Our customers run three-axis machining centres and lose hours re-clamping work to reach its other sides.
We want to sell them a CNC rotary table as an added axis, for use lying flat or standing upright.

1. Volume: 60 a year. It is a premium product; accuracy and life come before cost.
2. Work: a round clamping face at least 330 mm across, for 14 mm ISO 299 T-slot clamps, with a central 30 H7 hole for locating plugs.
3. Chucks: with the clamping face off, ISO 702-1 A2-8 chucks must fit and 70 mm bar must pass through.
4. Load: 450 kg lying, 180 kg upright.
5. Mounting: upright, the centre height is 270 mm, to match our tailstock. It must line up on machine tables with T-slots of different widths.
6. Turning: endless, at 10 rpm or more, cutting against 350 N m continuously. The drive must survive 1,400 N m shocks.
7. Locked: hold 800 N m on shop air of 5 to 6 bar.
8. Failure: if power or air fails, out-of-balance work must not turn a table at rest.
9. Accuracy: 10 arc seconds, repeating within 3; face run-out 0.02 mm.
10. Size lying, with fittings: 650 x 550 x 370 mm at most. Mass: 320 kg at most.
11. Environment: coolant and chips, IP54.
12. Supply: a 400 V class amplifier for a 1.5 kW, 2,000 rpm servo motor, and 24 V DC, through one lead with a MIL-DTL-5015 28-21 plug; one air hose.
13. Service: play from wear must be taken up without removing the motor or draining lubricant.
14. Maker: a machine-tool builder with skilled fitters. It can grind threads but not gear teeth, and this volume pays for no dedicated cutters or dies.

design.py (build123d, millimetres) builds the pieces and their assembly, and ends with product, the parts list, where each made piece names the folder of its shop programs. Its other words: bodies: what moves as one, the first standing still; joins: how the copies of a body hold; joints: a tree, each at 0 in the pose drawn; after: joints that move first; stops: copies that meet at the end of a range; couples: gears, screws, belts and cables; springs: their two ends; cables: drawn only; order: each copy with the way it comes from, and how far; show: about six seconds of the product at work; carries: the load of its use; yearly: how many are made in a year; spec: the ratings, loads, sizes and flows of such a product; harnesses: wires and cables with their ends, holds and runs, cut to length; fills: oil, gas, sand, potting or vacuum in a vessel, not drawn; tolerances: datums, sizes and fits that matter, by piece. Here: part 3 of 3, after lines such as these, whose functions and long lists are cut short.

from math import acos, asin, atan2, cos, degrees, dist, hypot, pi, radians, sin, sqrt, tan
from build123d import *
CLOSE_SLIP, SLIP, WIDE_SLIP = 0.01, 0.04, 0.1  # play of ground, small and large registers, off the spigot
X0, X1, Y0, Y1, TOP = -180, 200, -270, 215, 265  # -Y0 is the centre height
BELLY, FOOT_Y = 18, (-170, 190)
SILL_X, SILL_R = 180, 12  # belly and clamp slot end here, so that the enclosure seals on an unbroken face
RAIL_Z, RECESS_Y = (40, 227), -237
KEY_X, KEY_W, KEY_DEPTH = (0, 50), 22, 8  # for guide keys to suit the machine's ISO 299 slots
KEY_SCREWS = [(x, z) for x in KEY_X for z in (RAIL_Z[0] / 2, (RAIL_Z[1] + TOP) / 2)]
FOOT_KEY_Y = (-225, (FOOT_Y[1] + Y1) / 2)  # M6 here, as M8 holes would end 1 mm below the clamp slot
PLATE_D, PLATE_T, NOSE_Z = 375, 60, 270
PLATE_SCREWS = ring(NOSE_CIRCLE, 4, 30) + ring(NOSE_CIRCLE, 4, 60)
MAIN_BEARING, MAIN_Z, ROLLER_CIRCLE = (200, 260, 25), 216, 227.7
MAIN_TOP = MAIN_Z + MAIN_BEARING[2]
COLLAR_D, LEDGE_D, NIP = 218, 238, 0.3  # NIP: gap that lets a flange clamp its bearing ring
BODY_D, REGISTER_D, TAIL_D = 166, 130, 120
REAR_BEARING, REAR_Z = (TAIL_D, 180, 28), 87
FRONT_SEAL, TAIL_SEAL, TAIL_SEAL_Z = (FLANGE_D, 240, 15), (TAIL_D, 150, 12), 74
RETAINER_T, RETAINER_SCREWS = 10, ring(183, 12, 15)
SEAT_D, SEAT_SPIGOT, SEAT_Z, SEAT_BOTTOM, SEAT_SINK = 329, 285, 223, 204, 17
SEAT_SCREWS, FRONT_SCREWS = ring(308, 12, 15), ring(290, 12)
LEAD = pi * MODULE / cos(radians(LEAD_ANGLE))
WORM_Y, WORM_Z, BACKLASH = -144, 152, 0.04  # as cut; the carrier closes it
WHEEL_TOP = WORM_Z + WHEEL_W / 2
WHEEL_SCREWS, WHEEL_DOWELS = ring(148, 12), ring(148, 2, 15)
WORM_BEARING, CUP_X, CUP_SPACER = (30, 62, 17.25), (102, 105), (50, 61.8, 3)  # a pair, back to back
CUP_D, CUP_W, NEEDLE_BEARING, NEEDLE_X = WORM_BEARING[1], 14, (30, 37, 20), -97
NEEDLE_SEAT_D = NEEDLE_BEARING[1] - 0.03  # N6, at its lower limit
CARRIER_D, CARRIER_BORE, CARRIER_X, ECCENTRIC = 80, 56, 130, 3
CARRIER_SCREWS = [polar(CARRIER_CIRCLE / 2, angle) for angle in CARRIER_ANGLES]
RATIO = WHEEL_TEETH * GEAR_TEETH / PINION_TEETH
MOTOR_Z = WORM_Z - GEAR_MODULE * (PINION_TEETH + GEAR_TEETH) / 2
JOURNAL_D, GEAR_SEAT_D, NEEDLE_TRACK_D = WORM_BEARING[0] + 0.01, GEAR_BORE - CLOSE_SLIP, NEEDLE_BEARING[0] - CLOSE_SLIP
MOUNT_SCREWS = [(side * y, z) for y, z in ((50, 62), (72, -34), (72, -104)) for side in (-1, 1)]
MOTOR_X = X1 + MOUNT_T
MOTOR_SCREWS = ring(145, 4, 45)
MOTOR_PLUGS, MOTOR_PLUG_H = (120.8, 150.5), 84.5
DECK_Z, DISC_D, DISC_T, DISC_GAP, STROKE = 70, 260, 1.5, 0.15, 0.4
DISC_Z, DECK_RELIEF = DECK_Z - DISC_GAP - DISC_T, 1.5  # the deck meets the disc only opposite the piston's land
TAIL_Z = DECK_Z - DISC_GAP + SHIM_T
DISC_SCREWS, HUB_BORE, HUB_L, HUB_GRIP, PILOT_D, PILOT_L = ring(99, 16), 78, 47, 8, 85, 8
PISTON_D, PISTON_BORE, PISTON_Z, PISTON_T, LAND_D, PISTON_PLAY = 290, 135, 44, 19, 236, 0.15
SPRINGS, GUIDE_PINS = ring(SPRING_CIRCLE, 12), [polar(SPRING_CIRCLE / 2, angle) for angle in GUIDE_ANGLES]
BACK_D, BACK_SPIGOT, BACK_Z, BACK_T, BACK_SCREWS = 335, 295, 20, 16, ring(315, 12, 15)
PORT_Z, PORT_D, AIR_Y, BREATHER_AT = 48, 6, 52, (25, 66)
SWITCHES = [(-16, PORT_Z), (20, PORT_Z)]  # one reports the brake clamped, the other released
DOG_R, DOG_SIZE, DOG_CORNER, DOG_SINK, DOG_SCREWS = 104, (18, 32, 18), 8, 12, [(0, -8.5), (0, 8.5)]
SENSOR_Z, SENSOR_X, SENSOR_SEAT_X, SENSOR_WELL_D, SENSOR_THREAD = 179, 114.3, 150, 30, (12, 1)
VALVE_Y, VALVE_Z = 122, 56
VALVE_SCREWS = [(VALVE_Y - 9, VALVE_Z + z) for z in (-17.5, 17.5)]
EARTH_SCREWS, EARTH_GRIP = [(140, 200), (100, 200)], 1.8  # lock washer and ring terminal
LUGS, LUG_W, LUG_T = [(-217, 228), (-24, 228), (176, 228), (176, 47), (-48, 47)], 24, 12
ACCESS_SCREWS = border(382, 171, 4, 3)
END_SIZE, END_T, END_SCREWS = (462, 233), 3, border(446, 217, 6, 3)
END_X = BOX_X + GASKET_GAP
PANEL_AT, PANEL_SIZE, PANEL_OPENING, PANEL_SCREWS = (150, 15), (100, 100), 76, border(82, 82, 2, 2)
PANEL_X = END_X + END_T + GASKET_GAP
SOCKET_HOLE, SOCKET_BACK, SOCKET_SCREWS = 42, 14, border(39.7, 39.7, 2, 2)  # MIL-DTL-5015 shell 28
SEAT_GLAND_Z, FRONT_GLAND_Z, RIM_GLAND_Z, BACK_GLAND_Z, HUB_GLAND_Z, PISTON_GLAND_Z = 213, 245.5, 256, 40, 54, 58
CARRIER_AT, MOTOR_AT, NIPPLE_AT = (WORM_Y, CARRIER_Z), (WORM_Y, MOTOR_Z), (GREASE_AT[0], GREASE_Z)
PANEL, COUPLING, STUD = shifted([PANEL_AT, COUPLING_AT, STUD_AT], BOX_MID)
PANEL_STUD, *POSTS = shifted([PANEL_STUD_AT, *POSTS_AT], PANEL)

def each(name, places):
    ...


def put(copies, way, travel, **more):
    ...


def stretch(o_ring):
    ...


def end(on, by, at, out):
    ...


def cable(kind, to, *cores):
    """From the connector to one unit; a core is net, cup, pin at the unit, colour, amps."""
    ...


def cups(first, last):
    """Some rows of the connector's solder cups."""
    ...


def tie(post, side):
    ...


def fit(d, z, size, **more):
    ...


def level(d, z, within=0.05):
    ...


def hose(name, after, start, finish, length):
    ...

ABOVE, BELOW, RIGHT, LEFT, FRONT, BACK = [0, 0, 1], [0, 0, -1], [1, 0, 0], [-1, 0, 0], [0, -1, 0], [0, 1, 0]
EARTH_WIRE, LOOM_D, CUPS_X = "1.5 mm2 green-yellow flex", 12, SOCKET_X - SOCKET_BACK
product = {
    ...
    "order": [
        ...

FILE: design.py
        {"group": "spindle unit", "steps": [
            {"put": ["Spindle-1"]}, put("Drive button-1", ABOVE, 30), put("Button screw-1", ABOVE, 40),
            put(["Main bearing outer ring-1", "Main bearing inner ring-1"], BELOW, 180),
            put("Bearing retainer-1", BELOW, 160), put(each("Retainer screw", RETAINER_SCREWS), BELOW, 170),
            put("Bearing seat-1", BELOW, 190), put("Grease way plug-1", BACK, 20), stretch("Seat O-ring-1"),
            {"group": "wheel", "steps": [{"put": ["Worm wheel-1"]}, put("Home dog-1", ABOVE, 20), put(each("Dog screw", DOG_SCREWS), ABOVE, 40)]},
            put("@wheel", BELOW, 130), put(each("Wheel screw", WHEEL_SCREWS), BELOW, 120), put(each("Wheel dowel", WHEEL_DOWELS), BELOW, 120),
            put(["Rear bearing outer ring-1", "Rear bearing inner ring-1"], BELOW, 50)]},
        put("@spindle unit", ABOVE, 200), put(each("Seat screw", SEAT_SCREWS), ABOVE, 80),
        {"group": "front", "steps": [{"put": ["Front cover-1"]}, put("Front seal-1", ABOVE, 20), stretch("Front O-ring-1"), stretch("Rim O-ring-1")]},
        put("@front", ABOVE, 50), put(each("Front cover screw", FRONT_SCREWS), ABOVE, 60),
        {"group": "worm unit", "steps": [
            {"put": ["Worm-1"]}, put(["Worm bearing outer ring-1", "Worm bearing inner ring-1"], RIGHT, 110), put("Cup spacer-1", RIGHT, 90),
            put(["Worm bearing outer ring-2", "Worm bearing inner ring-2"], RIGHT, 90), put("Preload nut-1", RIGHT, 70)]},
        put("@worm unit", RIGHT, 310, lead=LEAD, at=[0, WORM_Y, WORM_Z]),  # screwed through the wheel's throat
        {"group": "ring nut", "steps": [{"put": ["Ring nut-1"]}, put("Worm seal-1", LEFT, 40), stretch("Ring nut O-ring-1")]},
        put("@ring nut", RIGHT, 90), {"put": ["Key-1"], "path": [[0, 0, 12], [60, 0, 0]]}, put("Driven gear-1", RIGHT, 60), put("Gear nut-1", RIGHT, 30),
        # now the backlash is set, the table turned over and the spacer ground to size
        put("Disc spacer-1", BELOW, 80), put("Brake disc-1", BELOW, 80), put("Disc hub-1", BELOW, 80), put(each("Disc screw", DISC_SCREWS), BELOW, 90),
        put(each("Return spring", SPRINGS), BELOW, 90),
        {"group": "piston", "steps": [{"put": ["Brake piston-1"]}, stretch("Piston O-ring-1")]}, put("@piston", BELOW, 80),
        {"group": "back", "steps": [{"put": ["Back cover-1"]}, put("Tail seal-2", BELOW, 20), stretch("Back O-ring-1"), stretch("Inner O-ring-1")]},
        put("@back", BELOW, 70), put(each("Back cover screw", BACK_SCREWS), BELOW, 60),
        put("Gear case gasket-1", RIGHT, 20), put("Motor plate-1", RIGHT, 30), put(each("Service plug", CARRIER_SCREWS), RIGHT, 20),
        put(each("Motor plate washer", MOUNT_SCREWS), RIGHT, 20), put(each("Motor plate screw", MOUNT_SCREWS), RIGHT, 30),
        {"group": "motor", "steps": [
            {"put": ["Servo motor-1", "Servo motor shaft-1"]}, put("Motor O-ring-1", LEFT, 70),
            {"group": "pinion", "steps": [{"put": ["Pinion-1"]}, put("Clamp collar-1", RIGHT, 20)]}, put("@pinion", LEFT, 50),
            put("Collar screw-1", ABOVE, 30)]},
        put("@motor", RIGHT, 70), put(each("Motor washer", MOTOR_SCREWS), RIGHT, 185), put(each("Motor screw", MOTOR_SCREWS), RIGHT, 205),
        put("Home sensor-1", RIGHT, 90), put("Sensor nut-1", RIGHT, 50), put(["Pressure switch-1", "Release switch-1", "Air fitting-1"], RIGHT, 30),
        {"group": "valve", "steps": [{"put": ["Solenoid valve-1"]}, put("Air elbow-2", FRONT, 40), put(["Air elbow-1", "Silencer-1"], BACK, 20)]},
        put("@valve", RIGHT, 30), put(each("Valve screw", VALVE_SCREWS), RIGHT, 40),
        # the seam, the front cover's screw heads, the air coupling and all pipe threads get liquid sealant
        {"group": "enclosure", "steps": [{"put": ["Motor enclosure-1"]}, put("Drain plug-1", FRONT, 20), put("Drain plug-2", BELOW, 20)]},
        put("@enclosure", RIGHT, 215), put(each("Enclosure washer", LUGS), RIGHT, 225), put(each("Enclosure screw", LUGS), RIGHT, 225),
        *[{"put": [copy], "path": [[50, 0, 0], [0, 14, 25], [165, 0, 0]]} for copy in ("Enclosure washer-6", "Corner screw-1")],
        put(each("Earth lock washer", EARTH_SCREWS), RIGHT, 225), put(each("Earth screw", EARTH_SCREWS), RIGHT, 225),
        put("Access gasket-1", FRONT, 40), put(each("Access spacer", ACCESS_SCREWS), FRONT, 40),
        put("Access cover-1", FRONT, 40), put(each("Access cover screw", ACCESS_SCREWS), FRONT, 50),
        put("End gasket-1", RIGHT, 20), put(each("End spacer", END_SCREWS), RIGHT, 20),
        {"group": "end", "steps": [
            {"put": ["End cover-1"]}, put(each("Clinch nut", PANEL_SCREWS), LEFT, 10), put(["Earth stud-1", "Air coupling-1"], RIGHT, 30),
            put(["Coupling nut-1", "Earth lock washer-3"], LEFT, 30), put("Earth nut-1", LEFT, 20),
            put("Connector gasket-1", RIGHT, 20), put(each("Connector spacer", PANEL_SCREWS), RIGHT, 20),
            {"group": "panel", "steps": [
                {"put": ["Connector plate-1"]}, put("Earth stud-2", RIGHT, 20), put("Flange gasket-1", RIGHT, 20), put("Connector-1", RIGHT, 20),
                put([*each("Tie post", POSTS), "Earth lock washer-4"], LEFT, 20), put("Earth nut-2", LEFT, 90),
                put([*each("Connector screw", SOCKET_SCREWS), *each("Post screw", POSTS)], RIGHT, 30)]},
            put("@panel", RIGHT, 90), put(each("Connector plate screw", PANEL_SCREWS), RIGHT, 20)]},
        put("@end", RIGHT, 90), put(each("End cover screw", END_SCREWS), RIGHT, 20),
        {"group": "faceplate", "steps": [{"put": ["Faceplate-1"]}, put("Centre bush-1", ABOVE, 50)]},
        put("V-ring-1", ABOVE, 30), put("@faceplate", ABOVE, 30), put(each("Faceplate screw", PLATE_SCREWS), ABOVE, 90),
    ],
    "show": [{"move": {"motor": 90 * RATIO}, "seconds": 3}, {"move": {"brake": STROKE}, "seconds": 0.5},
             {"move": {"brake": 0}, "seconds": 0.5}, {"move": {"motor": 135 * RATIO}, "seconds": 2}],
    "carries": [{"on": ["Faceplate-1"], "newtons": 5160}],
    "fills": [{"in": "Housing-1", "of": "mineral oil", "litres": 4.3}],
    # Amplifier, fuses and 24 V supply belong to the machine, whose lead has the one plug that this model takes. The phases lie in the
    # insert's lowest row, behind an earthed row (cups 5 to 9, with the motor cable's screen) and two that hold only the motor brake's
    # 24 V pair: 17 mm from any signal.
    # Both looms are soldered, sleeved and tied at the bench, and are plugged into the units while the end cover is held ajar
    "harnesses": [
        {"name": "Power loom", "after": "Earth lock washer-1",
         "ends": {"cups": cups(1, 11),
                  "motor": end("Servo motor-1", "M23 6", [MOTOR_X + MOTOR_PLUGS[0], WORM_Y + MOTOR_PLUG_H, MOTOR_Z], BACK),
                  "earth": end("Earth screw-1", "ring M5", [X1 + 1, *EARTH_SCREWS[0]], BELOW),
                  "plate": {**end("Earth stud-2", "ring M5", [PANEL_X - 1, *PANEL_STUD], BELOW), "after": "Earth lock washer-4"}},
         "holds": {"tie": tie(1, 1)},
         "runs": [["cups", 63, "tie"], ["tie", 190, "motor"], ["tie", 225, "earth"], ["tie", 115, "plate"]],
         "wires": [["PE", "cups.7", "earth.1", EARTH_WIRE], ["PE", "cups.5", "plate.1", EARTH_WIRE]],
         "cables": [cable("6x1.0 screened cable 600 V", "motor",
                          ("BRAKE", 10, 4, "white", 0.9), ("0V", 11, 5, "blue", 0.9),
                          ("U", 1, 1, "black", 4.5), ("V", 2, 2, "brown", 4.5), ("W", 3, 6, "grey", 4.5), ("PE", 6, 3, "green-yellow"))]},
        {"name": "Signal loom", "after": "Earth lock washer-1",
         "ends": {"cups": cups(23, 37),
                  "encoder": end("Servo motor-1", "M17 9", [MOTOR_X + MOTOR_PLUGS[1], WORM_Y + MOTOR_PLUG_H, MOTOR_Z], BACK),
                  "home": end("Home sensor-1", "M12 4", [SENSOR_X + 60, 0, SENSOR_Z], RIGHT),
                  "clamped": end("Pressure switch-1", "M8 4", [X1 + 52, *SWITCHES[0]], RIGHT),
                  "released": end("Release switch-1", "M8 3", [X1 + 52, *SWITCHES[1]], RIGHT),
                  "valve": end("Solenoid valve-1", "screw", [X1 + 9, VALVE_Y - 27.5, VALVE_Z + 68], ABOVE)},  # at the plug's gland
         "holds": {"tie": tie(2, -1)},
         "runs": [["cups", 63, "tie"], ["tie", 220, "encoder"], ["tie", 295, "home"], ["tie", 315, "clamped"], ["tie", 295, "released"],
                  ["tie", 235, "valve"]],
         "cables": [
             cable("3x0.25 cable", "home", ("+24V", 23, 1, "brown", 0.05), ("0V", 24, 3, "blue", 0.05), ("HOME", 25, 4, "black")),
             cable("2x0.25 cable", "valve", ("CLAMP", 26, 1, "brown", 0.13), ("0V", 27, 2, "blue", 0.13)),
             cable("2x0.25 cable", "clamped", ("+24V", 28, 1, "brown", 0.05), ("CLAMPED", 29, 4, "black", 0.05)),
             cable("2x0.25 cable", "released", ("+24V", 28, 1, "brown", 0.05), ("RELEASED", 30, 4, "black", 0.05)),
             cable("6x0.25 screened cable, twisted pairs", "encoder",  # its screen is on cup 31
                   ("+5V", 32, 1, "red", 0.15), ("GND", 37, 2, "black", 0.15), ("DATA A", 35, 5, "blue"), ("DATA B", 36, 6, "white"),
                   ("THERMAL 1", 33, 8, "yellow"), ("THERMAL 2", 34, 9, "green"))]},
        {"name": "Cover earth", "after": "Earth lock washer-2", "runs": [["housing", 335, "cover"]], "wires": [["PE", "housing.1", "cover.1", EARTH_WIRE]],
         "ends": {"housing": end("Earth screw-2", "ring M5", [X1 + 1, *EARTH_SCREWS[1]], FRONT),
                  "cover": end("Earth stud-1", "ring M5", [END_X - 1, *STUD], FRONT)}},
        hose("Air supply", "Enclosure screw-1", end("Air coupling-1", "fitting", [END_X + END_T - 20, *COUPLING], LEFT),
             end("Air elbow-1", "fitting", [X1 + 30, VALVE_Y + 27.5, VALVE_Z - 8], RIGHT), 305),
        hose("Brake air", "Valve screw-1", end("Air elbow-2", "fitting", [X1 + 30, VALVE_Y - 27.5, VALVE_Z], RIGHT),
             end("Air fitting-1", "fitting", [X1 + 19, AIR_Y, PORT_Z], RIGHT), 155),
    ],
    "tolerances": {
        "Housing": {"general": "ISO 2768-mK", "datums": [[SILL_X, RECESS_Y, 0], [-KEY_X[1], Y0, BELLY], [SEAT_SPIGOT / 2, 0, SEAT_GLAND_Z]], "features": [
            fit(SEAT_SPIGOT, SEAT_GLAND_Z, "H6", position=0.03), fit(REAR_BEARING[1], REAR_Z + 10, "H7", position=0.03),
            fit(TAIL_SEAL[1], TAIL_SEAL_Z + 5, "H8"), fit(PISTON_D, PISTON_GLAND_Z, "H8", ra=0.8), fit(BACK_SPIGOT, BACK_GLAND_Z, "H8"),
            fit(SEAT_D + 1, RIM_GLAND_Z, "H8"), {"at": [CUP_X[1], *CARRIER_AT], "d": CARRIER_D, "size": "H7", "position": 0.05},
            *[{"at": [x, y, DECK_Z + 5], "position": 0.05} for x, y in GUIDE_PINS],
            level(SEAT_SPIGOT + 6, SEAT_Z), level(DISC_D - 6, DECK_Z), level(BACK_SPIGOT + 6, BACK_Z + BACK_T),
            *[{"at": [x + side * KEY_W / 2, Y0 + KEY_DEPTH / 2, z], "place": 0.02} for x, z in KEY_SCREWS for side in (-1, 1)],
            # the front foot's slots share their flanks with the rail's
            *[{"at": [x + side * KEY_W / 2, FOOT_KEY_Y[1], KEY_DEPTH / 2], "place": 0.02} for x in KEY_X for side in (-1, 1)]]},
        "Bearing seat": {"general": "ISO 2768-fH", "datums": [[SEAT_SPIGOT / 2 + 3, 0, 0], [(SEAT_SPIGOT - CLOSE_SLIP) / 2, 0, -3]], "features": [
            fit(SEAT_SPIGOT - CLOSE_SLIP, -3, "h5"), fit(MAIN_BEARING[1], 3, "H6", position=0.01), level(LEDGE_D + 6, MAIN_Z - SEAT_Z, 0.01)]},
        "Spindle": {"general": "ISO 2768-fH", "features": [
            fit(MAIN_BEARING[0], MAIN_Z + 10 - NOSE_Z, "h5", ra=0.4), fit(PILOT_D, TAIL_Z + 3 - NOSE_Z, "H6"),
            level(COLLAR_D - 6, MAIN_TOP - NOSE_Z, 0.02), level(BODY_D - 4, WHEEL_TOP - NOSE_Z, 0.02)]},
        "Worm carrier": {"general": "ISO 2768-fH", "features": [
            fit(CARRIER_D - CLOSE_SLIP, CUP_X[0], "h5"), {"at": [CUP_D / 2, ECCENTRIC, CUP_X[0]], "size": "H6"},
            {"at": [NEEDLE_SEAT_D / 2, ECCENTRIC, NEEDLE_X + 10], "size": "H6"}]},
        "Worm": {"general": "ISO 2768-fH", "features": [fit(NEEDLE_TRACK_D, NEEDLE_X + 10, "js5", ra=0.2), fit(JOURNAL_D, CUP_X[0], "js5")]},
        "Brake piston": {"general": "ISO 2768-fH", "features": [level(DISC_D - 6, DISC_Z - STROKE - PISTON_Z)]},
        "Back cover": {"general": "ISO 2768-fH", "features": [level(PISTON_BORE + 6, PISTON_Z - BACK_Z)]},
        "together": [["Spindle", "Worm wheel"]],  # the reaming that each piece lists is one pass through both
    },
    "spec": {
        "mates": [["Spindle-1", "A2-8 nose"], ["Faceplate-1", "A2-8 chuck"], ["Faceplate-1", "T-slot 14"], ["Motor plate-1", "servo 130 input"]],
        "work": [{"drive": "motor", "by": "motor", "out": "table", "travel": 360 / RATIO, "newtons": 400000, "rated": 7200}],  # continuous
        "loads": [{"joint": "table", "newton_metres": 1570}, {"on": "Faceplate-1", "newtons": 2050, "way": FRONT}, {"in": "Back cover-1", "bar": 6}],
        "flows": [{"of": "air", "bar": 6, "in": [X1 + 10, AIR_Y, PORT_Z], "out": [X1 - 20, *SWITCHES[0]], "bore": 2}],
        "volts": 400, "watts": 1500, "rpm": 2000,
        "ip": 54,
        "size": [645, 533, 330], "grams": 280000,
    },
}
